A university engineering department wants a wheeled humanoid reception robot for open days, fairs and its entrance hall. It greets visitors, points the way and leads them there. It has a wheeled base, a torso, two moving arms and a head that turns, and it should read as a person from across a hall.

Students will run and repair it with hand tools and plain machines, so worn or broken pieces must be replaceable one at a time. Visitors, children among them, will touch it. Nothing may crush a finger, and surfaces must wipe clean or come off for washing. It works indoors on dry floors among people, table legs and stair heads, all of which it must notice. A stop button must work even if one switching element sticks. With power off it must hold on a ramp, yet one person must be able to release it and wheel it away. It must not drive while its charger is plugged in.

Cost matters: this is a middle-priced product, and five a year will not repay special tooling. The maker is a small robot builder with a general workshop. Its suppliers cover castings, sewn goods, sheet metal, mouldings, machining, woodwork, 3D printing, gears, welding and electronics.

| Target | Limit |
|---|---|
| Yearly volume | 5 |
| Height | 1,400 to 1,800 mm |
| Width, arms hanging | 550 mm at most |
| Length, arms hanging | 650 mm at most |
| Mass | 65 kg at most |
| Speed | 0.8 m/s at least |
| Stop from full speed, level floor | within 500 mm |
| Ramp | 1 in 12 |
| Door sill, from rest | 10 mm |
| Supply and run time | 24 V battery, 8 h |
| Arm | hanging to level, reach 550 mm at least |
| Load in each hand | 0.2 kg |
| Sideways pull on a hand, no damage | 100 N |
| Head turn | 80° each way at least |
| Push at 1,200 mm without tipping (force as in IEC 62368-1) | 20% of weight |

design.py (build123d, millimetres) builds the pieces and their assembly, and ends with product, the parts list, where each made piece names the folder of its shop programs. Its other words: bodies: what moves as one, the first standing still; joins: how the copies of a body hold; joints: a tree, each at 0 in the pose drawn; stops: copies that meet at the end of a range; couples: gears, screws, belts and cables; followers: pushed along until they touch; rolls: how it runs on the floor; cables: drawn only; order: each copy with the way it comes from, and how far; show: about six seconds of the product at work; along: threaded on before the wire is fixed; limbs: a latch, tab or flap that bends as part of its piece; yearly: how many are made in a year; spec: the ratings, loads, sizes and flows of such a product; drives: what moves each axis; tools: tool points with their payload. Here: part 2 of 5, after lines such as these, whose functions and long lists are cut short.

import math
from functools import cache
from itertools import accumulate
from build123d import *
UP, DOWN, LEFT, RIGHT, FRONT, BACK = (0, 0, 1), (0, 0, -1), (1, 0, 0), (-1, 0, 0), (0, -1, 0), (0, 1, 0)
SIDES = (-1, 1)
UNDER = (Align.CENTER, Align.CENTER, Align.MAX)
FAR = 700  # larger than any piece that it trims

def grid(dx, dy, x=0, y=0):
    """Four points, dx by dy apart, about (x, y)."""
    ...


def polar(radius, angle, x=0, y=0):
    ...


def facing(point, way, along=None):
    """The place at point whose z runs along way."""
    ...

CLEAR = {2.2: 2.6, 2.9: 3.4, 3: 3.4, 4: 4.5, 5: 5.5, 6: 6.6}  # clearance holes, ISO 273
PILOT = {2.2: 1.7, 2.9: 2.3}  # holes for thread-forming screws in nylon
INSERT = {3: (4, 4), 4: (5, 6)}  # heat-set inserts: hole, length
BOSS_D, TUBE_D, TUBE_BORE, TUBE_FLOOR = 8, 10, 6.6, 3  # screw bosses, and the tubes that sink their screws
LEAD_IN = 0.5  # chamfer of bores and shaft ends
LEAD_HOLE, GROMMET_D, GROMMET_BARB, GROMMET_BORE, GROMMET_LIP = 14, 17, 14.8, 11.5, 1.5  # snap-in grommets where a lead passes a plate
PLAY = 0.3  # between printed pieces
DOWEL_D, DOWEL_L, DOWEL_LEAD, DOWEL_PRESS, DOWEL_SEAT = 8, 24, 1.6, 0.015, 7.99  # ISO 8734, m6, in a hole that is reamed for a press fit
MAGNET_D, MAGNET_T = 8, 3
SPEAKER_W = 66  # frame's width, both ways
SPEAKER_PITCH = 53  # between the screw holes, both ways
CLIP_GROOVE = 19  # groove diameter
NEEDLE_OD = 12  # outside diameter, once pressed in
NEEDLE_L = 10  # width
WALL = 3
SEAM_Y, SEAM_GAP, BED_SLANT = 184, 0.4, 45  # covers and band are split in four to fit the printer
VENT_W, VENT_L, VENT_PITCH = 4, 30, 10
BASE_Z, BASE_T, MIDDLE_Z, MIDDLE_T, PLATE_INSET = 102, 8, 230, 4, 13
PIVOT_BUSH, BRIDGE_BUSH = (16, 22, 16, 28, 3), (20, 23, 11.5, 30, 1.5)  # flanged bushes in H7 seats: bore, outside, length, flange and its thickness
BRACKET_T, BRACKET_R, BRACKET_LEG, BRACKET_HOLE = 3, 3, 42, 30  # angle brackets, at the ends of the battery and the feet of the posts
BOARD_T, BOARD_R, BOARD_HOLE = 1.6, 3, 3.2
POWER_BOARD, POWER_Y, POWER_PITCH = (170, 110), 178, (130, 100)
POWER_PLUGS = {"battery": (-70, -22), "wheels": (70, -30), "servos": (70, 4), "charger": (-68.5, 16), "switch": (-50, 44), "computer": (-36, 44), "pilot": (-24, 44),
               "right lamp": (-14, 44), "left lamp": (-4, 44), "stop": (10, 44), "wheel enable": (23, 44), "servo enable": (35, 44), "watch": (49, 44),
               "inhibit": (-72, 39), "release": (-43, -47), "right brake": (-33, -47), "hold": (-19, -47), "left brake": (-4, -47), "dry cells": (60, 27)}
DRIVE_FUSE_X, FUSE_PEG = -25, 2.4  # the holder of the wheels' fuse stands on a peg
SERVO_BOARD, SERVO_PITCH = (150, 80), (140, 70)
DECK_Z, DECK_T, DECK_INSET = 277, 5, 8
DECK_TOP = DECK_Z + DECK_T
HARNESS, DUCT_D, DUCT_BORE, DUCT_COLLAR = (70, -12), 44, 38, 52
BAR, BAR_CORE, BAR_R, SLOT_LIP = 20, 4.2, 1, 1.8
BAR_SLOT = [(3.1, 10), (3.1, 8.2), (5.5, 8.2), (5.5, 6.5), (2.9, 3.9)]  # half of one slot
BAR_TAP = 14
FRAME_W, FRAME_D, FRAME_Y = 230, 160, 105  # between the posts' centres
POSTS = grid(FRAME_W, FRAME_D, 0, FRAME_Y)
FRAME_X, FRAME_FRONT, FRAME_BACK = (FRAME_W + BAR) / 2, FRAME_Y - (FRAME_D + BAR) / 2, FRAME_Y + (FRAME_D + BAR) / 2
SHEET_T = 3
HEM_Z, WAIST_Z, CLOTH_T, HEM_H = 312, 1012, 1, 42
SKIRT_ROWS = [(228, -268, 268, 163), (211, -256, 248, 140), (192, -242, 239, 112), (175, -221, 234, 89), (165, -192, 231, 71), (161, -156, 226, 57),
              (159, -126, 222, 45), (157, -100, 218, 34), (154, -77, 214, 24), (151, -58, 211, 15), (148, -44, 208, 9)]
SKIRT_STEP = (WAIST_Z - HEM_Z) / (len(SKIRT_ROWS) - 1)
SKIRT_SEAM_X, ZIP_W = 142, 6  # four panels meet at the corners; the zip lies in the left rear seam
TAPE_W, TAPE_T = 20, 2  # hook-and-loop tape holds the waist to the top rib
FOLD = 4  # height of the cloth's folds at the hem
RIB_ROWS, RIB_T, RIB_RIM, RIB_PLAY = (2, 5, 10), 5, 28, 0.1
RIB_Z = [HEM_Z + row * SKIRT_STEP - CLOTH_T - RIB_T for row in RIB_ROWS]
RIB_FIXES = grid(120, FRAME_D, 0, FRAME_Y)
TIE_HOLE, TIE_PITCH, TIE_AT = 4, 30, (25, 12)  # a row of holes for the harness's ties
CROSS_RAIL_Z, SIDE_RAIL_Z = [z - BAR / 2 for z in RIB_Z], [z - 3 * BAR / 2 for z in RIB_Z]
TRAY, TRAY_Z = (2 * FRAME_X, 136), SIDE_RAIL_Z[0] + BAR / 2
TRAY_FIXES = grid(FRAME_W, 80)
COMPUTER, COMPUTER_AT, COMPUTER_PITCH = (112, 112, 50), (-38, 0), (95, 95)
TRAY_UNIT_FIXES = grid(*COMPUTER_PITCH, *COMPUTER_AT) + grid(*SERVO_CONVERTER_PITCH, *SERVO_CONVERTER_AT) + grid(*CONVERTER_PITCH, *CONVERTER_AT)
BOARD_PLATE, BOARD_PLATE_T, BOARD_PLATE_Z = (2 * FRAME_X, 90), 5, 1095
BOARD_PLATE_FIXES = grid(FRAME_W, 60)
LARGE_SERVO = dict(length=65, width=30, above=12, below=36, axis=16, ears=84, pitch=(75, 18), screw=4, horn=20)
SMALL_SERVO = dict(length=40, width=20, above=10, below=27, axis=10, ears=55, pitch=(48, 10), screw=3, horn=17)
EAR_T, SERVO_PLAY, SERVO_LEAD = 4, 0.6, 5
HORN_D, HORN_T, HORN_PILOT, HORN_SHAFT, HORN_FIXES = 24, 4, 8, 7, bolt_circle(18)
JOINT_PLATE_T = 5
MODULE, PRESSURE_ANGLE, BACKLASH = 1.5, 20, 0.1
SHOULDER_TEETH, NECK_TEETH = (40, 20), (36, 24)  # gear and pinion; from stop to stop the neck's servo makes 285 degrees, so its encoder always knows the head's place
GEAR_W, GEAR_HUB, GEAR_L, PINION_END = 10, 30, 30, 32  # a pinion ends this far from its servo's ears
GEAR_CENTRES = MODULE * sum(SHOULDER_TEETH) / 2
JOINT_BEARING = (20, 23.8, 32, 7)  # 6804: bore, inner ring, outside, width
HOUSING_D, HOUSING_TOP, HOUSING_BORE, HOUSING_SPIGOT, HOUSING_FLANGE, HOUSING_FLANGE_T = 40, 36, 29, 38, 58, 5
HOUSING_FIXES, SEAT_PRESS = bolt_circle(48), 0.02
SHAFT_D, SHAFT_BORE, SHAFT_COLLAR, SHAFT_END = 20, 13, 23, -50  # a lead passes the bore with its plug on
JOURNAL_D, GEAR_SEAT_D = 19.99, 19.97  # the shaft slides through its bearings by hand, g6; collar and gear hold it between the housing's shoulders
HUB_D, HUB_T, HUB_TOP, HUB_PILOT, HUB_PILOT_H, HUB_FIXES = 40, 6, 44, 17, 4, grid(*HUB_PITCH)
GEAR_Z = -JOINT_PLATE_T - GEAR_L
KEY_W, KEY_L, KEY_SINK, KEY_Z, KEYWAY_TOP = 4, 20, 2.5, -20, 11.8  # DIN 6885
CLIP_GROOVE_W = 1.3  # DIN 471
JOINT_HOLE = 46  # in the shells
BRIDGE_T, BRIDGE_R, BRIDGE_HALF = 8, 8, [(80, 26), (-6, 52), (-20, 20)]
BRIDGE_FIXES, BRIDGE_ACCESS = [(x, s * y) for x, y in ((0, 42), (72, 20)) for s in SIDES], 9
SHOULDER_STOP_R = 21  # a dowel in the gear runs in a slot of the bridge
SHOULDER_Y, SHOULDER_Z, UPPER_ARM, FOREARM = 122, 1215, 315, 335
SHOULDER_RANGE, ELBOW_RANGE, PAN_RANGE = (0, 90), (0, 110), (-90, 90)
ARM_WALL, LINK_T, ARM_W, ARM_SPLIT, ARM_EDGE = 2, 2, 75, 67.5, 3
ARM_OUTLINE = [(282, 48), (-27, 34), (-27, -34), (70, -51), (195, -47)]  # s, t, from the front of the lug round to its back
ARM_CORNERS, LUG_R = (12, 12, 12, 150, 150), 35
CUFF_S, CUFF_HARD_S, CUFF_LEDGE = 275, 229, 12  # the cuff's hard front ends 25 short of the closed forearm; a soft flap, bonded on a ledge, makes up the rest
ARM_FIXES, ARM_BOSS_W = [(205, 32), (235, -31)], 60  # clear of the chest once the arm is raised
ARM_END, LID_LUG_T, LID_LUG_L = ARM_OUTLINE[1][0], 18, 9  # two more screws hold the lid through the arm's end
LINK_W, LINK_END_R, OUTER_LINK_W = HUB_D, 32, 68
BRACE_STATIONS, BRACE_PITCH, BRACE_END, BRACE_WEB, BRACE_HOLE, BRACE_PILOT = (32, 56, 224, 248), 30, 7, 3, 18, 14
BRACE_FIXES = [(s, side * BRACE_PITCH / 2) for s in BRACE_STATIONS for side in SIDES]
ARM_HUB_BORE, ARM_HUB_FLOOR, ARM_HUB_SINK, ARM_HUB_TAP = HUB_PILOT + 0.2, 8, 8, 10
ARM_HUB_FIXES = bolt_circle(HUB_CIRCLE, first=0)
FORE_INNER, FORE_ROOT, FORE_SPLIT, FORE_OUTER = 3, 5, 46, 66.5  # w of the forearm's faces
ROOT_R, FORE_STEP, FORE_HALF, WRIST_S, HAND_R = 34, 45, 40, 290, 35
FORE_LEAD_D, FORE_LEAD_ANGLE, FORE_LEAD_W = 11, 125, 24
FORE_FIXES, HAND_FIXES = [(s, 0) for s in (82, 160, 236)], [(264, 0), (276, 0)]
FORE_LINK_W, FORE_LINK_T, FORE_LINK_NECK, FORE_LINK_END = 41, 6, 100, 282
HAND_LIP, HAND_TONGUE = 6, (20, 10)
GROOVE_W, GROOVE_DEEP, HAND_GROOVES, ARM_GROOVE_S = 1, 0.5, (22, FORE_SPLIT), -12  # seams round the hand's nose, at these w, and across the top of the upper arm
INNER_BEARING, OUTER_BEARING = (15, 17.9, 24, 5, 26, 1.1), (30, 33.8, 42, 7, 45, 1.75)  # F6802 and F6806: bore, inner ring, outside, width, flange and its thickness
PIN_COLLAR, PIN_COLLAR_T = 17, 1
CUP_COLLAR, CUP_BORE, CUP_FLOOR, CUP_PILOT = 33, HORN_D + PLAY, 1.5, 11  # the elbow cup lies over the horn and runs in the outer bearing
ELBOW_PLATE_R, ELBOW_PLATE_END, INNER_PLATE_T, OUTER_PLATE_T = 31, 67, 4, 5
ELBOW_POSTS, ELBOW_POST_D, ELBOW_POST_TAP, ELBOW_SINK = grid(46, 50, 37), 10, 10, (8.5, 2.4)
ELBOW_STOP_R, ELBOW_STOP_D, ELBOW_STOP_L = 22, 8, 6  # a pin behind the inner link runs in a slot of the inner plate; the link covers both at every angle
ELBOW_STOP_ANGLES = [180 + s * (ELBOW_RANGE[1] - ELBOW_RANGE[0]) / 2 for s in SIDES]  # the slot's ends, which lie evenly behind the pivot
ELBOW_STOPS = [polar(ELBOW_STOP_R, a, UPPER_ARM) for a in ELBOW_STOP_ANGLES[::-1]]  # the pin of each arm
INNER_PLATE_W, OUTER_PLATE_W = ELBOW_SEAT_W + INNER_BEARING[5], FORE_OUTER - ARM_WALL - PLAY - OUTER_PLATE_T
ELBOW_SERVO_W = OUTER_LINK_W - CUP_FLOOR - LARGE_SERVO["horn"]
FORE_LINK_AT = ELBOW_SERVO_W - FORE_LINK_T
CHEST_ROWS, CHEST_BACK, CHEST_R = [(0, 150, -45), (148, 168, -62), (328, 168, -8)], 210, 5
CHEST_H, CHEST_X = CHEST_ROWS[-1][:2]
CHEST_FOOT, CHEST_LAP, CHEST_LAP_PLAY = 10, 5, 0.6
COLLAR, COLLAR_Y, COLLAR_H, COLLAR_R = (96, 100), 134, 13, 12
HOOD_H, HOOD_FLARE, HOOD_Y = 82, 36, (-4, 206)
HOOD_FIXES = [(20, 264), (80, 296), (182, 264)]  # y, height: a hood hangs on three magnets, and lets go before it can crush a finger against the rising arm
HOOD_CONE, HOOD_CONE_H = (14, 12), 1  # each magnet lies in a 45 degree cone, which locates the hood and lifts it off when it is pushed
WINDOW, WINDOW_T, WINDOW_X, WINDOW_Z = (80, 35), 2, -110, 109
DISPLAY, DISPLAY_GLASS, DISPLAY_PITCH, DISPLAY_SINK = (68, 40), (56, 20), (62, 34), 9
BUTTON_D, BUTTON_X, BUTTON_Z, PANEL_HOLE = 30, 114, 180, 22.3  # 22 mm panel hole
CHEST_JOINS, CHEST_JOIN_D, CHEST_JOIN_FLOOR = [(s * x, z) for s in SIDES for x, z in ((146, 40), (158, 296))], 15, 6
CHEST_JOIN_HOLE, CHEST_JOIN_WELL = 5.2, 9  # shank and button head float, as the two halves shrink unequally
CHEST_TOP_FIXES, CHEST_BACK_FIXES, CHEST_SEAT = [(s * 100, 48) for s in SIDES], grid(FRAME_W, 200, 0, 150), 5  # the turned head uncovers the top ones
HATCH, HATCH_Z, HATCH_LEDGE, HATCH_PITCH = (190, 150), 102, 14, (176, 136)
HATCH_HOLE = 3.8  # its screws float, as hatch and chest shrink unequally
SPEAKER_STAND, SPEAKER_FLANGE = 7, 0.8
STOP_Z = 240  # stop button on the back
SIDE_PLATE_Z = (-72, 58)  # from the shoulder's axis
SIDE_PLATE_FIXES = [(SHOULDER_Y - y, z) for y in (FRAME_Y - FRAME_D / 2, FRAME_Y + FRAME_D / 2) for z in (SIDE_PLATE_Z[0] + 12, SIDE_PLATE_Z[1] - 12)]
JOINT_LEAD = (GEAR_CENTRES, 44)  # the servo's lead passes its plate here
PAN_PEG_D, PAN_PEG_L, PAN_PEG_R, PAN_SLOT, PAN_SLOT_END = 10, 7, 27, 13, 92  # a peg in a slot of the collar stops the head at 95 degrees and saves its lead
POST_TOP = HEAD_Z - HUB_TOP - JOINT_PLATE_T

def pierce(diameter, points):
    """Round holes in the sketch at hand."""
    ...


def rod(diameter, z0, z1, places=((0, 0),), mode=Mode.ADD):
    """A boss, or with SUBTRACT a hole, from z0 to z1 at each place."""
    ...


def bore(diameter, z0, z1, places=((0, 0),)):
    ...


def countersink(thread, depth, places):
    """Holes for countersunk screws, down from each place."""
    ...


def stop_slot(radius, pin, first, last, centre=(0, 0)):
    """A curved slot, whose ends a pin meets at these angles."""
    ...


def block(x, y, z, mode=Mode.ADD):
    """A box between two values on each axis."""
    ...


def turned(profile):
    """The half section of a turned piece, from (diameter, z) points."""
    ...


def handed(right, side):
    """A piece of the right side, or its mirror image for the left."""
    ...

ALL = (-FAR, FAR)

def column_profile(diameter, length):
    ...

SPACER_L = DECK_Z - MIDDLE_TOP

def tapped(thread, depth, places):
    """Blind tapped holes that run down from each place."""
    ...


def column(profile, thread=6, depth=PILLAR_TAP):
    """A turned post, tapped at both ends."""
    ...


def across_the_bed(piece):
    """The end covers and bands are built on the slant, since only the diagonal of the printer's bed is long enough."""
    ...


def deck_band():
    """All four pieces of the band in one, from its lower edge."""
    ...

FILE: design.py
@cache
def make_end_band():
    with BuildPart() as band:
        add(deck_band())
        block(ALL, (-FAR, -SEAM_Y), ALL, Mode.INTERSECT)
    return across_the_bed(band.part)


@cache
def make_side_band():
    with BuildPart() as band:
        add(deck_band())
        block((-FAR, 0), (SEAM_GAP - SEAM_Y, SEAM_Y - SEAM_GAP), ALL, Mode.INTERSECT)
    return band.part


@cache
def make_cable_duct():
    """Leads the harness across the scanner's slot, and lines the holes in both plates."""
    with BuildPart() as duct:
        rod(DUCT_D, -MIDDLE_T - 1, SPACER_L + DECK_T + 1)
        bore(DUCT_BORE, -FAR, FAR)
        fillet(duct.edges().filter_by(GeomType.CIRCLE), 1)
        revolve(turned([(DUCT_D - 1, 0), (DUCT_COLLAR, 0), (DUCT_COLLAR, SPACER_L), (DUCT_D - 1, SPACER_L)]), Axis.Z)
    return duct.part


def board(size, pitch):
    with BuildPart() as bare:
        with BuildSketch():
            RectangleRounded(*size, BOARD_R)
            pierce(BOARD_HOLE, grid(*pitch))
        extrude(amount=BOARD_T)
    return bare.part


@cache
def make_power_board():
    with BuildPart() as bare:
        add(board(POWER_BOARD, POWER_PITCH))
        bore(FUSE_PEG, 0, BOARD_T, [(DRIVE_FUSE_X, POWER_PLUGS["wheels"][1])])
    return bare.part


@cache
def make_servo_board():
    return board(SERVO_BOARD, SERVO_PITCH)


# Frame and skirt

def bar_outline():
    """The corners of the extrusion's section."""
    edge = BAR / 2
    quarter = [(edge - BAR_R, edge), *BAR_SLOT, *[(-x, y) for x, y in BAR_SLOT[::-1]], (BAR_R - edge, edge)]
    return [p for turn in (lambda x, y: (x, y), lambda x, y: (-y, x), lambda x, y: (-x, -y), lambda x, y: (y, -x)) for p in (turn(*q) for q in quarter)]


def bar(length):
    """A length of extrusion along z, tapped M5 at both ends."""
    with BuildPart() as piece:
        with BuildSketch():
            Polygon(*bar_outline(), align=None)
            Circle(BAR_CORE / 2, mode=Mode.SUBTRACT)
        extrude(amount=length)
        bore(5, 0, BAR_TAP)
        bore(5, length - BAR_TAP, length)
    return piece.part


POST_L, CROSS_RAIL_L, SIDE_RAIL_L = POST_TOP - DECK_TOP, FRAME_W - BAR, FRAME_D - BAR
POST_HOLES = [(z - DECK_TOP, LEFT) for z in CROSS_RAIL_Z] + [(z - DECK_TOP, BACK) for z in SIDE_RAIL_Z]


@cache
def make_frame_post():
    """A key reaches each rail's screw through a cross hole."""
    with BuildPart() as post:
        add(bar(POST_L))
        bore(CLEAR[5], -BAR, BAR, [facing((0, 0, z), way) for z, way in POST_HOLES])
    return post.part


@cache
def make_cross_rail():
    return bar(CROSS_RAIL_L)


@cache
def make_side_rail():
    return bar(SIDE_RAIL_L)


@cache
def make_angle_bracket():
    with BuildPart() as bracket:
        with BuildSketch(Plane.XZ) as section:
            Polygon((0, 0), (BRACKET_LEG, 0), (BRACKET_LEG, BRACKET_T), (BRACKET_T, BRACKET_T), (BRACKET_T, BRACKET_LEG), (0, BRACKET_LEG), align=None)
            heel, throat = section.vertices().sort_by_distance((0, 0, 0))[:2]
            fillet(heel, BRACKET_R + BRACKET_T)
            fillet(section.vertices().sort_by_distance(throat)[0], BRACKET_R)
        extrude(amount=BAR / 2, both=True)
        bore(CLEAR[5], 0, BRACKET_T, [(BRACKET_HOLE, 0), facing((0, 0, BRACKET_HOLE), LEFT)])
    return bracket.part


def skirt_plan(z, inset):
    """The skirt at height z above the floor, without its folds."""
    steps = (z - HEM_Z) / SKIRT_STEP
    row = min(int(steps), len(SKIRT_ROWS) - 2)
    half, front, back, radius = (a + (b - a) * (steps - row) for a, b in zip(*SKIRT_ROWS[row:row + 2]))
    with BuildSketch(Plane.XY.offset(z)) as outline:
        with Locations((0, (front + back) / 2)):
            RectangleRounded(2 * (half - inset), back - front - 2 * inset, radius - inset)
    return outline.sketch


def rib_openings():
    """Cuts the ways for posts and harness, and the screw holes, in the sketch at hand."""
    with Locations(*POSTS):
        Rectangle(BAR + 2 * PLAY, BAR + 2 * PLAY, mode=Mode.SUBTRACT)
    with Locations((0, FRAME_Y)):
        RectangleRounded(CROSS_RAIL_L, SIDE_RAIL_L - 2, 8, mode=Mode.SUBTRACT)
    with Locations((HARNESS[0] / 2, HARNESS[1])):
        SlotOverall(HARNESS[0] + 2 * DUCT_D, DUCT_BORE, mode=Mode.SUBTRACT)
    pierce(CLEAR[5], RIB_FIXES)
    with Locations(TIE_AT), GridLocations(TIE_PITCH, 0, 4, 1):
        Circle(TIE_HOLE / 2, mode=Mode.SUBTRACT)


@cache
def make_rib(level):
    """A hoop that shapes the skirt; it lies on a pair of cross rails."""
    half, front, back, radius = SKIRT_ROWS[RIB_ROWS[level]]
    inset, rear = CLOTH_T + RIB_PLAY, HARNESS[1] - DUCT_BORE / 2 - RIB_RIM
    with BuildPart() as rib:
        with BuildSketch():
            with Locations((0, (front + back) / 2)):
                RectangleRounded(2 * (half - inset), back - front - 2 * inset, radius - inset)
            rib_openings()
            with Locations((0, (rear + front + RIB_RIM) / 2)):
                RectangleRounded(2 * (half - 2 * RIB_RIM), rear - front - RIB_RIM, radius / 2, mode=Mode.SUBTRACT)
        extrude(amount=RIB_T)
    return rib.part


TAPE_Z = (RIB_Z[2] + RIB_T - TAPE_W, RIB_Z[2] + RIB_T)


def waist_rim(inset):
    """The room inside the tape, or further in; z runs up from the underside of the waist rib's plate."""
    with BuildPart() as rim:
        loft([Pos(0, 0, -RIB_Z[2]) * skirt_plan(z, CLOTH_T + RIB_PLAY + TAPE_T + inset) for z in TAPE_Z], ruled=True)
    return rim.part


@cache
def make_waist_rib():
    """Its rim hangs down and carries the hook tape."""
    with BuildPart() as hollow:
        add(waist_rim(WALL))
        block(ALL, ALL, (0, FAR), Mode.SUBTRACT)
    with BuildPart() as rib:
        add(waist_rim(0))
        add(hollow.part, mode=Mode.SUBTRACT)
        with BuildSketch():
            Rectangle(FAR, FAR)
            rib_openings()
        extrude(amount=FAR / 2, both=True, mode=Mode.INTERSECT)
    return rib.part


def skirt_section(row, grow):
    """One row as eight curves: four corners and four sides, each with folds that die away toward the waist."""
    half, front, back, radius = SKIRT_ROWS[row]
    fold, steps, curves = FOLD * (1 - row / (len(SKIRT_ROWS) - 1)), 12, []
    centres = [Vector(x, y, row * SKIRT_STEP) for x, y in ((half - radius, back - radius), (radius - half, back - radius), (radius - half, front + radius), (half - radius, front + radius))]
    for k, centre in enumerate(centres):
        for end, sweep, folds in ((centre, 90, 2), (centres[(k + 1) % 4], 0, 1)):
            first = 90 * (k + 1) - sweep
            shares = [i / steps for i in range(steps + 1)]
            points = [centre + (end - centre) * u + Vector(polar(radius + grow + fold * math.sin(math.pi * folds * u) ** 2, first + sweep * u)) for u in shares]
            pace = ((end - centre).length + (radius + grow) * math.radians(sweep)) / steps
            curves.append(Edge.make_spline(points, [Vector(polar(pace, a + 90)) for a in (first, first + sweep)], parameters=list(range(steps + 1)), scale=False))
    return Face(Wire(curves))


@cache
def skirt_body(grow):
    with BuildPart() as body:
        loft([skirt_section(row, grow) for row in range(len(SKIRT_ROWS))])
    return body.part


@cache
def skirt_cloth():
    """All panels in one; their seam allowances are left out"""
    with BuildPart() as cloth:
        add(skirt_body(0))
        add(skirt_body(-CLOTH_T), mode=Mode.SUBTRACT)
    return cloth.part


SKIRT_CUTS = {"front": ((-SKIRT_SEAM_X, SKIRT_SEAM_X), (-FAR, FRAME_Y)), "back": ((-SKIRT_SEAM_X, SKIRT_SEAM_X - ZIP_W), (FRAME_Y, FAR)),
              "right": ((-FAR, -SKIRT_SEAM_X), ALL), "left": ((SKIRT_SEAM_X, FAR), ALL), "zip": ((SKIRT_SEAM_X - ZIP_W, SKIRT_SEAM_X), (FRAME_Y, FAR))}


@cache
def make_skirt_panel(which):
    """Unzipped and peeled off its tape, the skirt drops and bares the tray, or lifts off over the head for washing."""
    with BuildPart() as cut:
        add(skirt_cloth())
        block(*SKIRT_CUTS[which], (-1, 2 * FAR), Mode.INTERSECT)
    return cut.part


@cache
def make_waist_tape():
    """Both halves, pressed together."""
    with BuildPart() as tape:
        add(Pos(0, 0, HEM_Z - RIB_Z[2]) * skirt_body(-CLOTH_T - RIB_PLAY))
        block(ALL, ALL, [z - RIB_Z[2] for z in TAPE_Z], Mode.INTERSECT)
        add(waist_rim(0), mode=Mode.SUBTRACT)
    return tape.part


@cache
def make_hem():
    """The band that is stitched round the skirt's edge, over the zip's closed end."""
    with BuildPart() as hem:
        add(skirt_body(RIB_PLAY + CLOTH_T))
        add(skirt_body(RIB_PLAY), mode=Mode.SUBTRACT)
        block(ALL, ALL, (HEM_H, 2 * FAR), Mode.SUBTRACT)
    return hem.part


@cache
def make_tray():
    with BuildPart() as tray:
        with BuildSketch():
            RectangleRounded(*TRAY, 4)
            pierce(CLEAR[5], TRAY_FIXES)
            pierce(CLEAR[3], TRAY_UNIT_FIXES)
            with Locations(COMPUTER_AT), GridLocations(1.5 * VENT_PITCH, 0, 5, 1):
                SlotOverall(2 * VENT_L, 2 * VENT_W, rotation=90, mode=Mode.SUBTRACT)
        extrude(amount=SHEET_T)
    return tray.part


@cache
def make_board_plate():
    with BuildPart() as plate:
        with BuildSketch():
            RectangleRounded(*BOARD_PLATE, 4)
            RectangleRounded(SERVO_PITCH[0] - BAR, SERVO_PITCH[1] - BAR, 8, mode=Mode.SUBTRACT)
            pierce(CLEAR[5], BOARD_PLATE_FIXES)
            pierce(3, grid(*SERVO_PITCH))
        extrude(amount=BOARD_PLATE_T)
    return plate.part


# The geared joint

def servo_middle(servo):
    """How far the middle of a servo's case lies behind its output."""
    return servo["length"] / 2 - servo["axis"]


def servo_fixes(servo):
    return grid(*servo["pitch"], -servo_middle(servo))


JOINT_TAPS = {4: HOUSING_FIXES, 5: BRIDGE_FIXES}


def joint_servo_fixes(servo):
    """On a joint's plate the pinion lies along x, and the servo's case along -y."""
    return [(GEAR_CENTRES + y, x) for x, y in servo_fixes(servo)]


def joint_openings(servo):
    """Cuts a joint's seat, window and tapped holes in the sketch at hand."""
    Circle((HOUSING_SPIGOT + PLAY) / 2, mode=Mode.SUBTRACT)
    with Locations((GEAR_CENTRES, -servo_middle(servo))):
        RectangleRounded(servo["width"] + SERVO_PLAY, servo["length"] + SERVO_PLAY, 1, mode=Mode.SUBTRACT)
    for thread, points in JOINT_TAPS.items():
        pierce(thread, points)


@cache
def make_side_plate():
    with BuildPart() as plate:
        with BuildSketch():
            with Locations((SHOULDER_Y - FRAME_Y, sum(SIDE_PLATE_Z) / 2)):
                RectangleRounded(FRAME_D + BAR, SIDE_PLATE_Z[1] - SIDE_PLATE_Z[0], 4)
            joint_openings(LARGE_SERVO)
            pierce(4, joint_servo_fixes(LARGE_SERVO))
            pierce(CLEAR[5], SIDE_PLATE_FIXES)
            pierce(LEAD_HOLE, [JOINT_LEAD])
        extrude(amount=JOINT_PLATE_T)
    return plate.part


SHOULDER_PLATE_TAPS = [(SHOULDER_Y - y, x) for x, y in CHEST_TOP_FIXES]


@cache
def make_shoulder_plate():
    with BuildPart() as plate:
        with BuildSketch():
            with Locations((SHOULDER_Y - FRAME_Y, 0)):
                RectangleRounded(FRAME_D + BAR, FRAME_W + BAR, 4)
            joint_openings(SMALL_SERVO)
            pierce(CLEAR[3], joint_servo_fixes(SMALL_SERVO))
            pierce(CLEAR[5], [(SHOULDER_Y - y, x) for x, y in POSTS])
            pierce(4, SHOULDER_PLATE_TAPS)
            pierce(LEAD_HOLE, [JOINT_LEAD])
            with Locations(*[(0, s * FRAME_W / 3) for s in SIDES]):
                RectangleRounded(FRAME_D / 2, 2 * BAR, 8, mode=Mode.SUBTRACT)
        extrude(amount=JOINT_PLATE_T)
    return plate.part


SEAT_D, SEAT_W = JOINT_BEARING[2] - SEAT_PRESS, JOINT_BEARING[3]
HOUSING_OUTSIDE = [(HOUSING_SPIGOT - 2 * LEAD_IN, -JOINT_PLATE_T), (HOUSING_SPIGOT, LEAD_IN - JOINT_PLATE_T), (HOUSING_SPIGOT, 0), (HOUSING_FLANGE, 0), (HOUSING_FLANGE, HOUSING_FLANGE_T),
                   (HOUSING_D, HOUSING_FLANGE_T), (HOUSING_D, HOUSING_TOP - LEAD_IN), (HOUSING_D - 2 * LEAD_IN, HOUSING_TOP)]
HOUSING_INSIDE = [(SEAT_D + 2 * LEAD_IN, HOUSING_TOP), (SEAT_D, HOUSING_TOP - LEAD_IN), (SEAT_D, HOUSING_TOP - SEAT_W), (HOUSING_BORE, HOUSING_TOP - SEAT_W),
                  (HOUSING_BORE, SEAT_W - JOINT_PLATE_T), (SEAT_D, SEAT_W - JOINT_PLATE_T), (SEAT_D, LEAD_IN - JOINT_PLATE_T), (SEAT_D + 2 * LEAD_IN, -JOINT_PLATE_T)]


@cache
def make_bearing_housing():
    """Two N7 seats for 6804 bearings."""
    with BuildPart() as housing:
        revolve(turned(HOUSING_OUTSIDE + HOUSING_INSIDE), Axis.Z)
        bore(CLEAR[4], 0, HOUSING_FLANGE_T, HOUSING_FIXES)
    return housing.part


SHAFT_PROFILE = [(GEAR_SEAT_D - 2 * LEAD_IN, SHAFT_END), (GEAR_SEAT_D, SHAFT_END + LEAD_IN), (GEAR_SEAT_D, -JOINT_PLATE_T), (JOURNAL_D, LEAD_IN - JOINT_PLATE_T), (JOURNAL_D, HOUSING_TOP),
                 (SHAFT_COLLAR, HOUSING_TOP), (SHAFT_COLLAR, HUB_TOP - HUB_T), (HUB_D, HUB_TOP - HUB_T), (HUB_D, HUB_TOP),
                 (HUB_PILOT, HUB_TOP), (HUB_PILOT, HUB_TOP + HUB_PILOT_H - LEAD_IN), (HUB_PILOT - 2 * LEAD_IN, HUB_TOP + HUB_PILOT_H)]


@cache
def make_joint_shaft():
    """Hollow, for the lead to the next link."""
    with BuildPart() as shaft:
        revolve(turned([(SHAFT_BORE, SHAFT_END), *SHAFT_PROFILE, (SHAFT_BORE, HUB_TOP + HUB_PILOT_H)]), Axis.Z)
        chamfer(shaft.edges().filter_by(GeomType.CIRCLE).group_by(SortBy.RADIUS)[0], LEAD_IN)
        revolve(turned([(CLIP_GROOVE, GEAR_Z), (CLIP_GROOVE, GEAR_Z - CLIP_GROOVE_W), (HUB_D, GEAR_Z - CLIP_GROOVE_W), (HUB_D, GEAR_Z)]), Axis.Z, mode=Mode.SUBTRACT)
        with BuildSketch(Plane.YZ.offset(SHAFT_D / 2 - KEY_SINK)):
            with Locations((0, KEY_Z)):
                SlotOverall(KEY_L, KEY_W, rotation=90)
        extrude(amount=KEY_W, mode=Mode.SUBTRACT)
        bore(4, HUB_TOP - HUB_T, HUB_TOP, HUB_FIXES)
    return shaft.part


def involute(teeth):
    """The outline of a spur gear, with a tooth on the x axis."""
    pitch, angle = MODULE * teeth / 2, math.radians(PRESSURE_ANGLE)
    base, tip, root, blend = pitch * math.cos(angle), pitch + MODULE, pitch - 1.25 * MODULE, 0.3 * MODULE
    unroll = lambda r: math.sqrt(max((r / base) ** 2 - 1, 0)) - math.acos(min(base / r, 1))
    half = lambda r: math.degrees((math.pi * MODULE - 2 * BACKLASH) / (4 * pitch) + unroll(pitch) - unroll(r))
    radii = [root + blend + (tip - root - blend) * k / 5 for k in range(6)]
    foot = half(radii[0]) + math.degrees(blend / root)
    with BuildSketch() as outline:
        with BuildLine():
            for middle in (360 * k / teeth for k in range(teeth)):
                for way in SIDES:
                    Spline([polar(r, middle + way * half(r)) for r in radii])
                    ThreePointArc(polar(radii[0], middle + way * half(radii[0])), polar(root + 0.3 * blend, middle + way * (0.7 * half(radii[0]) + 0.3 * foot)), polar(root, middle + way * foot))
                CenterArc((0, 0), tip, middle - half(tip), 2 * half(tip))
                CenterArc((0, 0), root, middle + foot, 360 / teeth - 2 * foot)
        make_face()
    return outline.sketch


GEAR_NOSE = [(GEAR_HUB, GEAR_W), (GEAR_HUB, GEAR_L - 1), (SHAFT_COLLAR, GEAR_L - 1), (SHAFT_COLLAR, GEAR_L)]  # the nose bears on the inner ring only

@cache
def make_neck_gear(teeth=NECK_TEETH[0]):
    with BuildPart() as gear:
        extrude(involute(teeth), GEAR_W, dir=UP)
        revolve(turned([(0, GEAR_W), *GEAR_NOSE, (0, GEAR_L)]), Axis.Z)
        bore(SHAFT_D, 0, GEAR_L)
        block((0, KEYWAY_TOP), (-KEY_W / 2, KEY_W / 2), (0, GEAR_L), Mode.SUBTRACT)
    return gear.part


@cache
def make_joint_gear():
    """The shoulder's gear also holds the stop dowel."""
    with BuildPart() as gear:
        add(make_neck_gear(SHOULDER_TEETH[0]))
        bore(DOWEL_SEAT, 0, GEAR_W, [(SHOULDER_STOP_R, 0)])
    return gear.part


def pinion_bore(width):
    """From the seat of the needle bearing to the horn's pilot."""
    seat = NEEDLE_OD - SEAT_PRESS
    return [(seat + 2 * PLAY, width), (seat, width - PLAY), (seat, width - NEEDLE_L), (HORN_PILOT, width - NEEDLE_L), (HORN_PILOT, 0)]


PINION_W, NECK_PINION_W = (PINION_END - servo["horn"] for servo in (LARGE_SERVO, SMALL_SERVO))


@cache
def make_pinion(teeth, width):
    with BuildPart() as pinion:
        extrude(involute(teeth), width, dir=UP)
        revolve(turned([(0, width), *pinion_bore(width), (0, 0)]), Axis.Z, mode=Mode.SUBTRACT)
        bore(CLEAR[3], 0, width, HORN_FIXES)
    return pinion.part


@cache
def make_gear_bridge():
    """The left shoulder takes it the other way up."""
    with BuildPart() as bridge:
        with BuildSketch() as flat:
            Polygon(*BRIDGE_HALF, *[(x, -y) for x, y in BRIDGE_HALF[::-1]], align=None)
            fillet(flat.vertices(), BRIDGE_R)
            add(stop_slot(SHOULDER_STOP_R, DOWEL_D, *(a - 90 for a in SHOULDER_RANGE)), mode=Mode.SUBTRACT)
            pierce(BRIDGE_BUSH[1], [(0, 0)])
            pierce(DOWEL_SEAT, [(GEAR_CENTRES, 0)])
            pierce(CLEAR[5], BRIDGE_FIXES)
            pierce(BRIDGE_ACCESS, [(x, y) for x, y in joint_servo_fixes(LARGE_SERVO) if y > 0])
        extrude(amount=BRIDGE_T)
    return bridge.part


# Arms

def tangent(point, radius, way):
    """Where a line from point touches the circle about the origin; way picks one of the two."""
    s, t = point
    return polar(radius, math.degrees(math.atan2(t, s) + way * math.acos(radius / math.hypot(s, t))))


def link_outline():
    """It widens from the end of the brace to the elbow."""
    waist, half = BRACE_STATIONS[-1], LINK_W / 2
    s, t = tangent((waist - UPPER_ARM, half), LINK_END_R, -1)
    with BuildSketch() as outline:
        with BuildLine():
            Polyline((0, half), (waist, half), (UPPER_ARM + s, t))
            ThreePointArc((UPPER_ARM + s, t), (UPPER_ARM + LINK_END_R, 0), (UPPER_ARM + s, -t))
            Polyline((UPPER_ARM + s, -t), (waist, -half), (0, -half))
            ThreePointArc((0, -half), (-half, 0), (0, half))
        make_face()
        pierce(CLEAR[4], HUB_FIXES)
        pierce(CLEAR[2.9], BRACE_FIXES)
    return outline.sketch


@cache
def make_inner_link():
    """The left arm takes it the other way up."""
    with BuildPart() as link:
        with BuildSketch():
            add(link_outline())
            Circle((HUB_PILOT + PLAY) / 2, mode=Mode.SUBTRACT)
            pierce(5.1, [(UPPER_ARM, 0), ELBOW_STOPS[0]])
        extrude(amount=LINK_T)
    return link.part


LINK_HORN_FIXES = [(UPPER_ARM + s, t) for s, t in HORN_FIXES]


@cache
def make_outer_link():
    """A key reaches the hub screws through it, and the elbow's lead is steered into the shaft through its eye."""
    with BuildPart() as link:
        with BuildSketch():
            add(link_outline())
            Circle(SHAFT_BORE / 2, mode=Mode.SUBTRACT)
            pierce(CLEAR[4], ARM_HUB_FIXES)
            pierce(CUP_PILOT, [(UPPER_ARM, 0)])
            pierce(CLEAR[3], LINK_HORN_FIXES)
        extrude(amount=LINK_T)
    return link.part


BRACE_AT = ARM_WALL + LINK_T
BRACE_W = OUTER_LINK_W - BRACE_AT
ARM_HUB_PROFILE = column_profile(HUB_D, BRACE_W)


@cache
def make_arm_hub():
    """Ties both links to the shaft's flange, so that a sideways pull on the hand loads them edgewise."""
    with BuildPart() as hub:
        revolve(turned(ARM_HUB_PROFILE), Axis.Z)
        bore(ARM_HUB_BORE, 0, BRACE_W)
        chamfer(hub.edges().filter_by(GeomType.CIRCLE).group_by(SortBy.RADIUS)[0].sort_by(Axis.Z)[0], LEAD_IN)
        bore(ARM_HUB_SINK, ARM_HUB_FLOOR, BRACE_W, HUB_FIXES)
        bore(CLEAR[4], 0, ARM_HUB_FLOOR, HUB_FIXES)
        tapped(4, ARM_HUB_TAP, [(*p, BRACE_W) for p in ARM_HUB_FIXES])
        bore(SHAFT_BORE, 0, HUB_D, [facing((0, 0, BRACE_W / 2), LEFT)])
    return hub.part


@cache
def make_arm_brace():
    """A closed box between the two links, which takes the arm's twist and holds the slack of the elbow's lead."""
    ends = (BRACE_STATIONS[0] - BRACE_END, BRACE_STATIONS[-1] + BRACE_END)
    with BuildPart() as brace:
        block(ends, (-LINK_W / 2, LINK_W / 2), (0, BRACE_W))
        block(ends, (ARM_WALL - LINK_W / 2, LINK_W / 2 - ARM_WALL), (ARM_WALL, BRACE_W - ARM_WALL), Mode.SUBTRACT)
        for s in (BRACE_STATIONS[0], BRACE_STATIONS[-1]):
            block((s - BRACE_WEB / 2, s + BRACE_WEB / 2), (-BRACE_PITCH / 2, BRACE_PITCH / 2), (0, BRACE_W))
        rod(BOSS_D, 0, BRACE_W, BRACE_FIXES)
        bore(BRACE_HOLE, *ends, [facing((0, 0, BRACE_W / 2), LEFT)])
        bore(PILOT[2.9], 0, BRACE_PILOT, BRACE_FIXES)
        bore(PILOT[2.9], BRACE_W - BRACE_PILOT, BRACE_W, BRACE_FIXES)
    return brace.part


PIN_D, PIN_L = INNER_BEARING[0] - 0.01, PIN_COLLAR_T + INNER_BEARING[3]
PIN_PROFILE = [(PIN_COLLAR, 0), (PIN_COLLAR, PIN_COLLAR_T), (PIN_D, PIN_COLLAR_T), (PIN_D, PIN_L - LEAD_IN), (PIN_D - 2 * LEAD_IN, PIN_L)]


@cache
def make_elbow_pin():
    with BuildPart() as pin:
        revolve(turned([(5, 0), *PIN_PROFILE, (5, PIN_L)]), Axis.Z)
    return pin.part


STOP_PIN_PROFILE = [(ELBOW_STOP_D, 0), (ELBOW_STOP_D, ELBOW_STOP_L - LEAD_IN), (ELBOW_STOP_D - 2 * LEAD_IN, ELBOW_STOP_L)]


@cache
def make_elbow_stop_pin():
    with BuildPart() as pin:
        revolve(turned([(5, 0), *STOP_PIN_PROFILE, (5, ELBOW_STOP_L)]), Axis.Z)
    return pin.part


CUP_D, CUP_L, CUP_JOURNAL = OUTER_BEARING[0] - 0.01, OUTER_LINK_W - OUTER_PLATE_W, OUTER_PLATE_T + OUTER_BEARING[5]
CUP_OUTSIDE = [(CUP_D - 2 * LEAD_IN, 0), (CUP_D, LEAD_IN), (CUP_D, CUP_JOURNAL), (CUP_COLLAR, CUP_JOURNAL), (CUP_COLLAR, CUP_L),
               (CUP_PILOT - 0.03, CUP_L), (CUP_PILOT - 0.03, CUP_L + LINK_T - PLAY), (CUP_PILOT - 0.03 - 2 * PLAY, CUP_L + LINK_T)]
CUP_INSIDE = [(CUP_BORE + 2 * PLAY, 0), (CUP_BORE, PLAY), (CUP_BORE, CUP_L - CUP_FLOOR), (HORN_PILOT, CUP_L - CUP_FLOOR), (HORN_PILOT, CUP_L + LINK_T)]


@cache
def make_elbow_cup():
    """The horn screws clamp its floor between horn and outer link."""
    with BuildPart() as cup:
        revolve(turned(CUP_OUTSIDE + CUP_INSIDE[::-1]), Axis.Z)
        bore(CLEAR[3], 0, CUP_L, HORN_FIXES)
    return cup.part


def elbow_plate_outline(grow=0, w=0):
    radius, end = ELBOW_PLATE_R + grow, ELBOW_PLATE_END + grow
    with BuildSketch(Plane.XY.offset(w)) as outline:
        with BuildLine():
            Polyline((0, -radius), (end, -radius), (end, radius), (0, radius))
            ThreePointArc((0, radius), (-radius, 0), (0, -radius))
        make_face()
        fillet(outline.vertices().group_by(Axis.X)[-1], ELBOW_POST_D / 2)
    return outline.sketch


def elbow_plate(bearing, thickness):
    """With an N7 seat for a flanged bearing."""
    with BuildPart() as plate:
        extrude(elbow_plate_outline(), thickness, dir=UP)
        bore(bearing[2] - SEAT_PRESS, 0, thickness)
    return plate.part


@cache
def make_inner_elbow_plate():
    with BuildPart() as plate:
        add(elbow_plate(INNER_BEARING, INNER_PLATE_T))
        chamfer(plate.edges().filter_by(GeomType.CIRCLE).filter_by(lambda e: e.is_closed).sort_by(Axis.Z)[0], PLAY)
        extrude(stop_slot(ELBOW_STOP_R, ELBOW_STOP_D, *ELBOW_STOP_ANGLES), INNER_PLATE_T, dir=UP, mode=Mode.SUBTRACT)
        countersink(4, INNER_PLATE_T, [facing((*p, 0), DOWN) for p in ELBOW_POSTS])
    return plate.part


@cache
def make_outer_elbow_plate():
    """Its screws have play, so that cup and bearing centre it on the servo."""
    with BuildPart() as plate:
        add(elbow_plate(OUTER_BEARING, OUTER_PLATE_T))
        chamfer(plate.edges().filter_by(GeomType.CIRCLE).filter_by(lambda e: e.is_closed).sort_by(Axis.Z)[-1], PLAY)
        bore(CLEAR[4], 0, OUTER_PLATE_T, ELBOW_POSTS)
        bore(ELBOW_SINK[0], OUTER_PLATE_T - ELBOW_SINK[1], OUTER_PLATE_T, ELBOW_POSTS)
    return plate.part


ELBOW_POST_L, ELBOW_SPACER_L = round(FORE_LINK_AT - INNER_PLATE_W - INNER_PLATE_T, 2), round(OUTER_PLATE_W - ELBOW_SERVO_W, 2)


@cache
def make_elbow_post():
    return column(column_profile(ELBOW_POST_D, ELBOW_POST_L), 4, ELBOW_POST_TAP)


@cache
def make_elbow_spacer():
    """The four of one elbow are faced alike, to suit its servo, plate, bearing and cup, so that the horn screws put no thrust on the servo's shaft."""
    with BuildPart() as spacer:
        rod(ELBOW_POST_D, 0, ELBOW_SPACER_L)
        bore(CLEAR[4], 0, ELBOW_SPACER_L)
    return spacer.part


ELBOW_SERVO_FIXES = [(-s, t) for s, t in servo_fixes(LARGE_SERVO)]


@cache
def make_forearm_link():
    blade = [(ELBOW_PLATE_END - ELBOW_POST_D / 2, ELBOW_PLATE_R), (FORE_LINK_NECK, FORE_LINK_W / 2), (FORE_LINK_END, HAND_TONGUE[0] / 2)]
    with BuildPart() as link:
        with BuildSketch() as flat:
            with BuildLine():
                Polyline((0, ELBOW_PLATE_R), *blade, *[(s, -t) for s, t in blade[::-1]], (0, -ELBOW_PLATE_R))
                ThreePointArc((0, -ELBOW_PLATE_R), (-ELBOW_PLATE_R, 0), (0, ELBOW_PLATE_R))
            make_face()
            fillet(flat.vertices().group_by(Axis.X)[-1], 3)
            with Locations((servo_middle(LARGE_SERVO), 0)):
                RectangleRounded(LARGE_SERVO["length"] + SERVO_PLAY, LARGE_SERVO["width"] + SERVO_PLAY, 1, mode=Mode.SUBTRACT)
            pierce(4, ELBOW_SERVO_FIXES)
            pierce(CLEAR[4], ELBOW_POSTS)
            pierce(CLEAR[2.9], FORE_FIXES + HAND_FIXES)
        extrude(amount=FORE_LINK_T)
    return link.part


def upper_arm_outline(inset, w):
    """The upper arm from the side, with the round lug over the elbow."""
    front, back = ((UPPER_ARM + s, t) for s, t in (tangent((p[0] - UPPER_ARM, p[1]), LUG_R, way) for p, way in ((ARM_OUTLINE[0], -1), (ARM_OUTLINE[-1], 1))))
    with BuildSketch(Plane.XY.offset(w)) as outline:
        with BuildLine():
            Polyline(front, *ARM_OUTLINE, back)
            ThreePointArc(back, (UPPER_ARM + LUG_R, 0), front)
        make_face()
        for corner, radius in zip(ARM_OUTLINE, ARM_CORNERS):
            fillet(outline.vertices().sort_by_distance(corner)[0], radius)
        if inset:
            offset(amount=-inset)
    return outline.sketch


@cache
def upper_arm_skin():
    with BuildPart() as skin:
        extrude(upper_arm_outline(0, 0), ARM_W, dir=UP)
        fillet(skin.edges().filter_by(Plane.XY), ARM_EDGE)
        extrude(upper_arm_outline(ARM_WALL, ARM_WALL), ARM_W - 2 * ARM_WALL, dir=UP, mode=Mode.SUBTRACT)
    return skin.part


def screw_tubes(w0, w1, places):
    """Tubes that sink the screws of a shell, from its face at w0 to the other half's bosses at w1."""
    rod(TUBE_D, w0 + 1, w1, places)
    bore(TUBE_BORE, w0, w1 - TUBE_FLOOR, places)
    bore(CLEAR[2.9], w0, w1, places)


def screw_bosses(w0, w1, places):
    """Bosses for thread-forming screws, from their free end at w0 to the wall at w1."""
    rod(BOSS_D, w0, w1 + math.copysign(0.5, w1 - w0), places)
    bore(PILOT[2.9], w0, w1, places)


LID_FIXES = [facing((ARM_END, s * LID_LUG_T, ARM_BOSS_W), RIGHT) for s in SIDES]


# On the front of the upper arm, where its hard wall ends: x runs toward the elbow, y out of the wall, and z along w
CUFF_SLOPE = math.atan2(ARM_OUTLINE[0][1] - ARM_OUTLINE[1][1], ARM_OUTLINE[0][0] - ARM_OUTLINE[1][0])
CUFF_PLACE = Pos(CUFF_HARD_S, ARM_OUTLINE[0][1] - (ARM_OUTLINE[0][0] - CUFF_HARD_S) * math.tan(CUFF_SLOPE)) * Rot(0, 0, math.degrees(CUFF_SLOPE))
FLAP_L, FLAP_W = CUFF_S - CUFF_HARD_S + CUFF_LEDGE, FORE_OUTER - FORE_ROOT
FLAP_ROOT, FLAP_BEND = CUFF_LEDGE - FLAP_L / 2, 44  # from its middle to the ledge's edge; degrees that it can give


@cache
def make_upper_arm_shell(side):
    with BuildPart() as shell:
        add(upper_arm_skin())
        block((-FAR, CUFF_S), ALL, (0, ARM_SPLIT), Mode.INTERSECT)
        with Locations(CUFF_PLACE):
            block((-CUFF_LEDGE - 2 * ARM_WALL, 0), (-2 * ARM_WALL, -ARM_WALL / 2), (ARM_WALL / 2, ARM_SPLIT))
            block((-CUFF_LEDGE, 0), (-ARM_WALL, 1), (FORE_ROOT, ARM_SPLIT), Mode.SUBTRACT)
            block((0, FAR), (-2 * ARM_WALL, 1), (ARM_WALL, ARM_SPLIT), Mode.SUBTRACT)
        screw_tubes(0, ARM_BOSS_W, ARM_FIXES)
        bore(HUB_D + 2, 0, ARM_WALL)
        bore(CLEAR[2.9], 0, ARM_WALL, BRACE_FIXES)
        bore(CLEAR[2.9], -ARM_WALL, 0, LID_FIXES)
    return handed(shell.part, side)


@cache
def make_cuff_flap():
    """Soft rubber, which buckles under about 2 N: the closing forearm, or a finger before it, folds it into the hollow arm."""
    with BuildPart() as flap:
        with BuildSketch():
            RectangleRounded(FLAP_L, FLAP_W, 1)
        extrude(amount=ARM_WALL)
    return flap.part


@cache
def make_upper_arm_lid(side):
    with BuildPart() as lid:
        add(upper_arm_skin())
        block(ALL, ALL, (ARM_SPLIT, ARM_W), Mode.INTERSECT)
        block((ARM_GROOVE_S, ARM_GROOVE_S + GROOVE_W), ALL, (ARM_W - GROOVE_DEEP, ARM_W), Mode.SUBTRACT)
        screw_bosses(ARM_BOSS_W, ARM_W - ARM_WALL, ARM_FIXES)
        for t in (s * LID_LUG_T for s in SIDES):
            for start, foot in ((ARM_WALL + PLAY, ARM_BOSS_W - BOSS_D / 2), (ARM_WALL / 2, OUTER_LINK_W)):
                block((ARM_END + start, ARM_END + ARM_WALL + LID_LUG_L), (t - BOSS_D / 2, t + BOSS_D / 2), (foot, ARM_W - ARM_WALL))
        bore(PILOT[2.9], -ARM_WALL - LID_LUG_L, 0, LID_FIXES)
    return handed(lid.part, side)


def forearm_outline(inset, w):
    """The forearm from the side, with its hand."""
    knuckle, centre = FOREARM - HAND_R, (FORE_STEP, FORE_HALF)
    s, t = tangent(centre, ROOT_R, 1)
    with BuildSketch(Plane.XY.offset(w)) as outline:
        with BuildLine():
            Polyline((knuckle, HAND_R), centre, (s, t))
            ThreePointArc((s, t), (-ROOT_R, 0), (s, -t))
            Polyline((s, -t), (FORE_STEP, -FORE_HALF), (knuckle, -HAND_R))
            ThreePointArc((knuckle, -HAND_R), (FOREARM, 0), (knuckle, HAND_R))
        make_face()
        fillet([v for v in outline.vertices() if v.X > FORE_STEP - 1], 20)
        if inset:
            offset(amount=-inset)
    return outline.sketch


def forearm_room(inset):
    with BuildPart() as room:
        extrude(forearm_outline(inset, FORE_INNER + inset), FORE_OUTER - FORE_INNER - 2 * inset, dir=UP)
        block((-FAR, FORE_STEP + inset), ALL, (0, FORE_ROOT + inset), Mode.SUBTRACT)
    return room.part


@cache
def forearm_skin():
    with BuildPart() as skin:
        extrude(forearm_outline(0, FORE_INNER), FORE_OUTER - FORE_INNER, dir=UP)
        fillet(skin.edges().filter_by(Plane.XY), ARM_EDGE)
        block((-FAR, FORE_STEP), ALL, (0, FORE_ROOT), Mode.SUBTRACT)  # set back for the inner link
        add(forearm_room(ARM_WALL), mode=Mode.SUBTRACT)
    return skin.part


@cache
def make_forearm_shell(side):
    with BuildPart() as shell:
        add(forearm_skin())
        block((-FAR, WRIST_S), ALL, (0, FORE_SPLIT), Mode.INTERSECT)
        screw_tubes(FORE_INNER, FORE_LINK_AT, FORE_FIXES)
        extrude(elbow_plate_outline(PLAY, FORE_ROOT + ARM_WALL / 2), ARM_WALL, dir=UP, mode=Mode.SUBTRACT)
        bore(2 * ELBOW_STOP_R + ELBOW_STOP_D + 2, 0, INNER_PLATE_W)
        bore(FORE_LEAD_D, 0, FAR, [facing((0, 0, FORE_LEAD_W), (*polar(1, FORE_LEAD_ANGLE), 0))])
    return handed(shell.part, side)


@cache
def make_forearm_lid(side):
    with BuildPart() as lid:
        add(forearm_skin())
        block((-FAR, WRIST_S), ALL, (FORE_SPLIT, FORE_OUTER), Mode.INTERSECT)
        screw_bosses(ELBOW_SERVO_W, FORE_OUTER - ARM_WALL, FORE_FIXES)
        bore(OUTER_BEARING[4] + 1, FORE_SPLIT, FORE_OUTER)
    return handed(lid.part, side)


@cache
def make_hand():
    start, (width, thick) = WRIST_S + PLAY, HAND_TONGUE
    with BuildPart() as spigot:
        add(forearm_room(ARM_WALL / 2))
        block((start, start + HAND_LIP), ALL, ALL, Mode.INTERSECT)
    with BuildPart() as lip:
        add(forearm_room(ARM_WALL + PLAY))
        block((WRIST_S - HAND_LIP, start + HAND_LIP), ALL, ALL, Mode.INTERSECT)
        add(spigot.part)
        add(forearm_room(2 * ARM_WALL + PLAY), mode=Mode.SUBTRACT)
    with BuildPart() as seams:
        for w in HAND_GROOVES:
            extrude(forearm_outline(-GROOVE_DEEP, w - GROOVE_W / 2), GROOVE_W, dir=UP)
            extrude(forearm_outline(GROOVE_DEEP, w - GROOVE_W / 2), GROOVE_W, dir=UP, mode=Mode.SUBTRACT)
    with BuildPart() as hand:
        add(forearm_skin())
        add(seams.part, mode=Mode.SUBTRACT)
        block((start, FAR), ALL, ALL, Mode.INTERSECT)
        add(lip.part)
        block((HAND_FIXES[0][0] - BOSS_D / 2 - 2, FOREARM - ARM_WALL + 0.2), (-width / 2, width / 2), (ELBOW_SERVO_W, ELBOW_SERVO_W + thick))
        bore(PILOT[2.9], ELBOW_SERVO_W, ELBOW_SERVO_W + thick, HAND_FIXES)
    return hand.part


# Chest; z runs up from the waist

def chest_section(z, half, front, inset):
    with BuildSketch(Plane.XY.offset(z)) as section:
        with Locations((0, (front + CHEST_BACK) / 2)):
            RectangleRounded(2 * (half - inset), CHEST_BACK - front - 2 * inset, max(CHEST_R - inset, 1))
    return section.sketch


def collar_section(z, inset):
    with BuildSketch(Plane.XY.offset(z)) as section:
        with Locations((0, COLLAR_Y)):
            RectangleRounded(COLLAR[0] - 2 * inset, COLLAR[1] - 2 * inset, COLLAR_R - inset)
    return section.sketch


@cache
def chest_body(inset=0):
    with BuildPart() as body:
        loft([chest_section(*row, inset) for row in CHEST_ROWS], ruled=True)
        if inset:
            block(ALL, ALL, (CHEST_H - inset, FAR), Mode.SUBTRACT)
        else:
            chamfer(body.edges().group_by(Axis.Z)[-1], 1.5)
        extrude(collar_section(CHEST_H - BAR, inset), BAR + COLLAR_H - inset)
    return body.part


def on_chest(x, z):
    """The place on the chest's front; z points out of it and y up along it."""
    (z0, _, y0), (z1, _, y1) = CHEST_ROWS[:2] if z < CHEST_ROWS[1][0] else CHEST_ROWS[1:]
    return facing((x, y0 + (y1 - y0) * (z - z0) / (z1 - z0), z), (0, z0 - z1, y1 - y0), LEFT)


def on_back(x, z, y=CHEST_BACK):
    """A place that faces backward, with its y up."""
    return facing((x, y, z), BACK, RIGHT)


WINDOW_PLACE, BUTTON_PLACE, HATCH_PLACE = on_chest(WINDOW_X, WINDOW_Z), on_chest(BUTTON_X, BUTTON_Z), on_back(0, HATCH_Z)
CHEST_JOIN_PLACES = [on_back(x, z, SHOULDER_Y) for x, z in CHEST_JOINS]
HOOD_PLACES = [facing((s * CHEST_X, y, z), (s, 0, 0)) for s in SIDES for y, z in HOOD_FIXES]
PLATE_TOP = POST_TOP + JOINT_PLATE_T - WAIST_Z


def hood_cones(places, mode=Mode.ADD):
    """Cones that stand on each place and point down."""
    with Locations(*places):
        Cone(HOOD_CONE[1] / 2, HOOD_CONE[0] / 2, HOOD_CONE_H, align=UNDER, mode=mode)


MAGNET_Z = -HOOD_CONE_H - MAGNET_T


def hood_seats(side):
    """Dimples in the front or the back half of the chest, with a magnet's pocket in the floor of each."""
    places = [at for at in HOOD_PLACES if side * (at.position.Y - SHOULDER_Y) > 0]
    rod(HOOD_CONE[1], MAGNET_Z - ARM_WALL, -HOOD_CONE_H, places)
    hood_cones(places, Mode.SUBTRACT)
    bore(MAGNET_D + 0.2, MAGNET_Z, MAGNET_Z + MAGNET_T, places)


def pan_slot():
    """The way of the head's stop peg."""
    with BuildSketch(Plane.XY.offset(CHEST_H)) as slot:
        with BuildLine(mode=Mode.PRIVATE) as way:
            CenterArc((0, SHOULDER_Y), PAN_PEG_R, -90 - PAN_SLOT_END, 2 * PAN_SLOT_END)
        SlotArc(way.edge(), PAN_SLOT)
    return slot.sketch


def shaft_holes():
    bore(JOINT_HOLE, -FAR, FAR, [facing((0, SHOULDER_Y, SHOULDER_Z - WAIST_Z), LEFT)])
    bore(JOINT_HOLE, CHEST_H - BAR, FAR, [(0, SHOULDER_Y)])
    extrude(pan_slot(), FAR, mode=Mode.SUBTRACT)


@cache
def chest_skin():
    with BuildPart() as skin:
        add(chest_body())
        add(chest_body(WALL), mode=Mode.SUBTRACT)
        extrude(chest_section(*CHEST_ROWS[0], 1), WALL)
        extrude(chest_section(*CHEST_ROWS[0], CHEST_FOOT), WALL, mode=Mode.SUBTRACT)
    return skin.part


@cache
def make_chest_front():
    with BuildPart() as root:
        add(chest_body(WALL - 1))
        block(ALL, (SHOULDER_Y - CHEST_LAP, SHOULDER_Y), ALL, Mode.INTERSECT)
    with BuildPart() as lap:  # a lip that slips inside the back half
        add(chest_body(WALL + CHEST_LAP_PLAY))
        block(ALL, (SHOULDER_Y - CHEST_LAP, SHOULDER_Y + CHEST_LAP), ALL, Mode.INTERSECT)
        add(root.part)
        add(chest_body(WALL + CHEST_LAP_PLAY + 1.5), mode=Mode.SUBTRACT)
        block(ALL, ALL, (-1, 2 * WALL), Mode.SUBTRACT)
        bore(CHEST_JOIN_D + 2, 0, BAR, CHEST_JOIN_PLACES)
    display = [WINDOW_PLACE * Pos(p) for p in grid(*DISPLAY_PITCH)]
    with BuildPart() as front:
        add(chest_skin())
        block(ALL, (-FAR, SHOULDER_Y), ALL, Mode.INTERSECT)
        add(lap.part)
        shaft_holes()
        rod(CHEST_JOIN_D, -BAR, 0, CHEST_JOIN_PLACES)
        bore(INSERT[4][0], -INSERT[4][1] - 3, 0, CHEST_JOIN_PLACES)
        rod(CHEST_JOIN_D, PLATE_TOP, CHEST_H - 1, CHEST_TOP_FIXES)
        bore(BOSS_D + 1, PLATE_TOP + CHEST_SEAT, CHEST_H, CHEST_TOP_FIXES)
        bore(CLEAR[4], PLATE_TOP, CHEST_H, CHEST_TOP_FIXES)
        hood_seats(-1)
        bore(PANEL_HOLE, -2 * WALL, 1, [BUTTON_PLACE])
        with Locations(WINDOW_PLACE * Pos(0, 0, -1)):
            Box(WINDOW[0] + 2 * WALL, WINDOW[1] + 2 * WALL, WALL, align=UNDER)
        rod(6, -DISPLAY_SINK, -1, display)
        bore(PILOT[2.2], -DISPLAY_SINK, -WALL - 0.5, display)
        with Locations(WINDOW_PLACE):
            Box(WINDOW[0] + PLAY, WINDOW[1] + PLAY, 2 * WINDOW_T, mode=Mode.SUBTRACT)
            Box(DISPLAY_GLASS[0] + 1, DISPLAY_GLASS[1] + 1, 2 * DISPLAY_SINK, mode=Mode.SUBTRACT)
    return front.part


@cache
def make_chest_back():
    depth, posts = CHEST_BACK - SHOULDER_Y, [on_back(x, z, FRAME_BACK) for x, z in CHEST_BACK_FIXES]
    inserts = [HATCH_PLACE * Pos(p) for p in grid(*HATCH_PITCH)]
    with BuildPart() as back:
        add(chest_skin())
        block(ALL, (SHOULDER_Y, FAR), ALL, Mode.INTERSECT)
        shaft_holes()
        rod(CHEST_JOIN_D, 0, depth - 2, CHEST_JOIN_PLACES)
        bore(CHEST_JOIN_WELL, CHEST_JOIN_FLOOR, depth, CHEST_JOIN_PLACES)
        bore(CHEST_JOIN_HOLE, 0, depth, CHEST_JOIN_PLACES)
        rod(BAR - 2, 0, CHEST_BACK - FRAME_BACK - 1, posts)
        bore(TUBE_D + 1, CHEST_SEAT, BAR, posts)
        bore(CLEAR[5], 0, BAR, posts)
        bore(PANEL_HOLE, -2 * WALL, 0, [on_back(0, STOP_Z)])
        hood_seats(1)
        with BuildSketch(Plane(HATCH_PLACE).offset(-1)):
            RectangleRounded(HATCH[0] + 2 * WALL, HATCH[1] + 2 * WALL, 8 + WALL)
        extrude(amount=1 - 2 * WALL)
        rod(BOSS_D + 1, -4 * WALL, -WALL, inserts)
        for inset, sink in ((-PLAY, WALL), (HATCH_LEDGE, 4 * WALL)):
            with BuildSketch(Plane(HATCH_PLACE)):
                RectangleRounded(HATCH[0] - 2 * inset, HATCH[1] - 2 * inset, 8)
            extrude(amount=-sink, mode=Mode.SUBTRACT)
        bore(INSERT[3][0], -4 * WALL, -WALL, inserts)
    return back.part


@cache
def make_hatch():
    """It carries the loudspeaker behind a grille; z points out."""
    with BuildPart() as hatch:
        with BuildSketch():
            RectangleRounded(*HATCH, 8)
            pierce(HATCH_HOLE, grid(*HATCH_PITCH))
            with GridLocations(0, 2 * VENT_W, 1, 6):
                SlotOverall(SPEAKER_PITCH - BOSS_D - 2, VENT_W, mode=Mode.SUBTRACT)
            with GridLocations(2 * SPEAKER_W - BAR, 0, 2, 1), GridLocations(0, VENT_PITCH, 1, 9):
                SlotOverall(VENT_L, VENT_W, mode=Mode.SUBTRACT)
        extrude(amount=-WALL)
        screw_bosses(-WALL - SPEAKER_STAND, -WALL, grid(SPEAKER_PITCH, SPEAKER_PITCH))
    return hatch.part


def hood_body(inset):
    """A wedge on the right side of the chest, from its lower inner edge; it flares toward -x."""
    with BuildPart() as wedge:
        with BuildSketch(Plane.XZ):
            Polygon((0, 0), (0, HOOD_H), (-WALL, HOOD_H), (-HOOD_FLARE, WALL), (-HOOD_FLARE, 0), align=None)
            if inset:
                offset(amount=-inset, kind=Kind.INTERSECTION)
                with Locations((0, inset)):
                    Rectangle(2 * inset, HOOD_H - 6 * inset, align=(Align.MAX, Align.MIN))
        extrude(amount=(HOOD_Y[1] - HOOD_Y[0]) / 2 - inset, both=True)
    return wedge.part


@cache
def make_shoulder_hood(side):
    """The left one is the mirror image, turned half round."""
    places = [facing((0, y - sum(HOOD_Y) / 2, z - CHEST_H + HOOD_H), RIGHT) for y, z in HOOD_FIXES]
    with BuildPart() as hood:
        add(hood_body(0))
        fillet([e for e in hood.edges() if e.center().X < -1], 1.2)
        add(hood_body(ARM_WALL), mode=Mode.SUBTRACT)
        with BuildPart(mode=Mode.ADD):
            rod(HOOD_CONE[0], 0, HOOD_FLARE, places)
            add(hood_body(0.5), mode=Mode.INTERSECT)
        rod(HOOD_CONE[0], 0, WALL, places)
        hood_cones(places)
        bore(MAGNET_D + 0.2, -HOOD_CONE_H, MAGNET_T - HOOD_CONE_H, places)
    return handed(hood.part, side)


@cache
def make_window():
    with BuildPart() as window:
        with BuildSketch():
            RectangleRounded(*WINDOW, 1)
        extrude(amount=WINDOW_T)
    return window.part
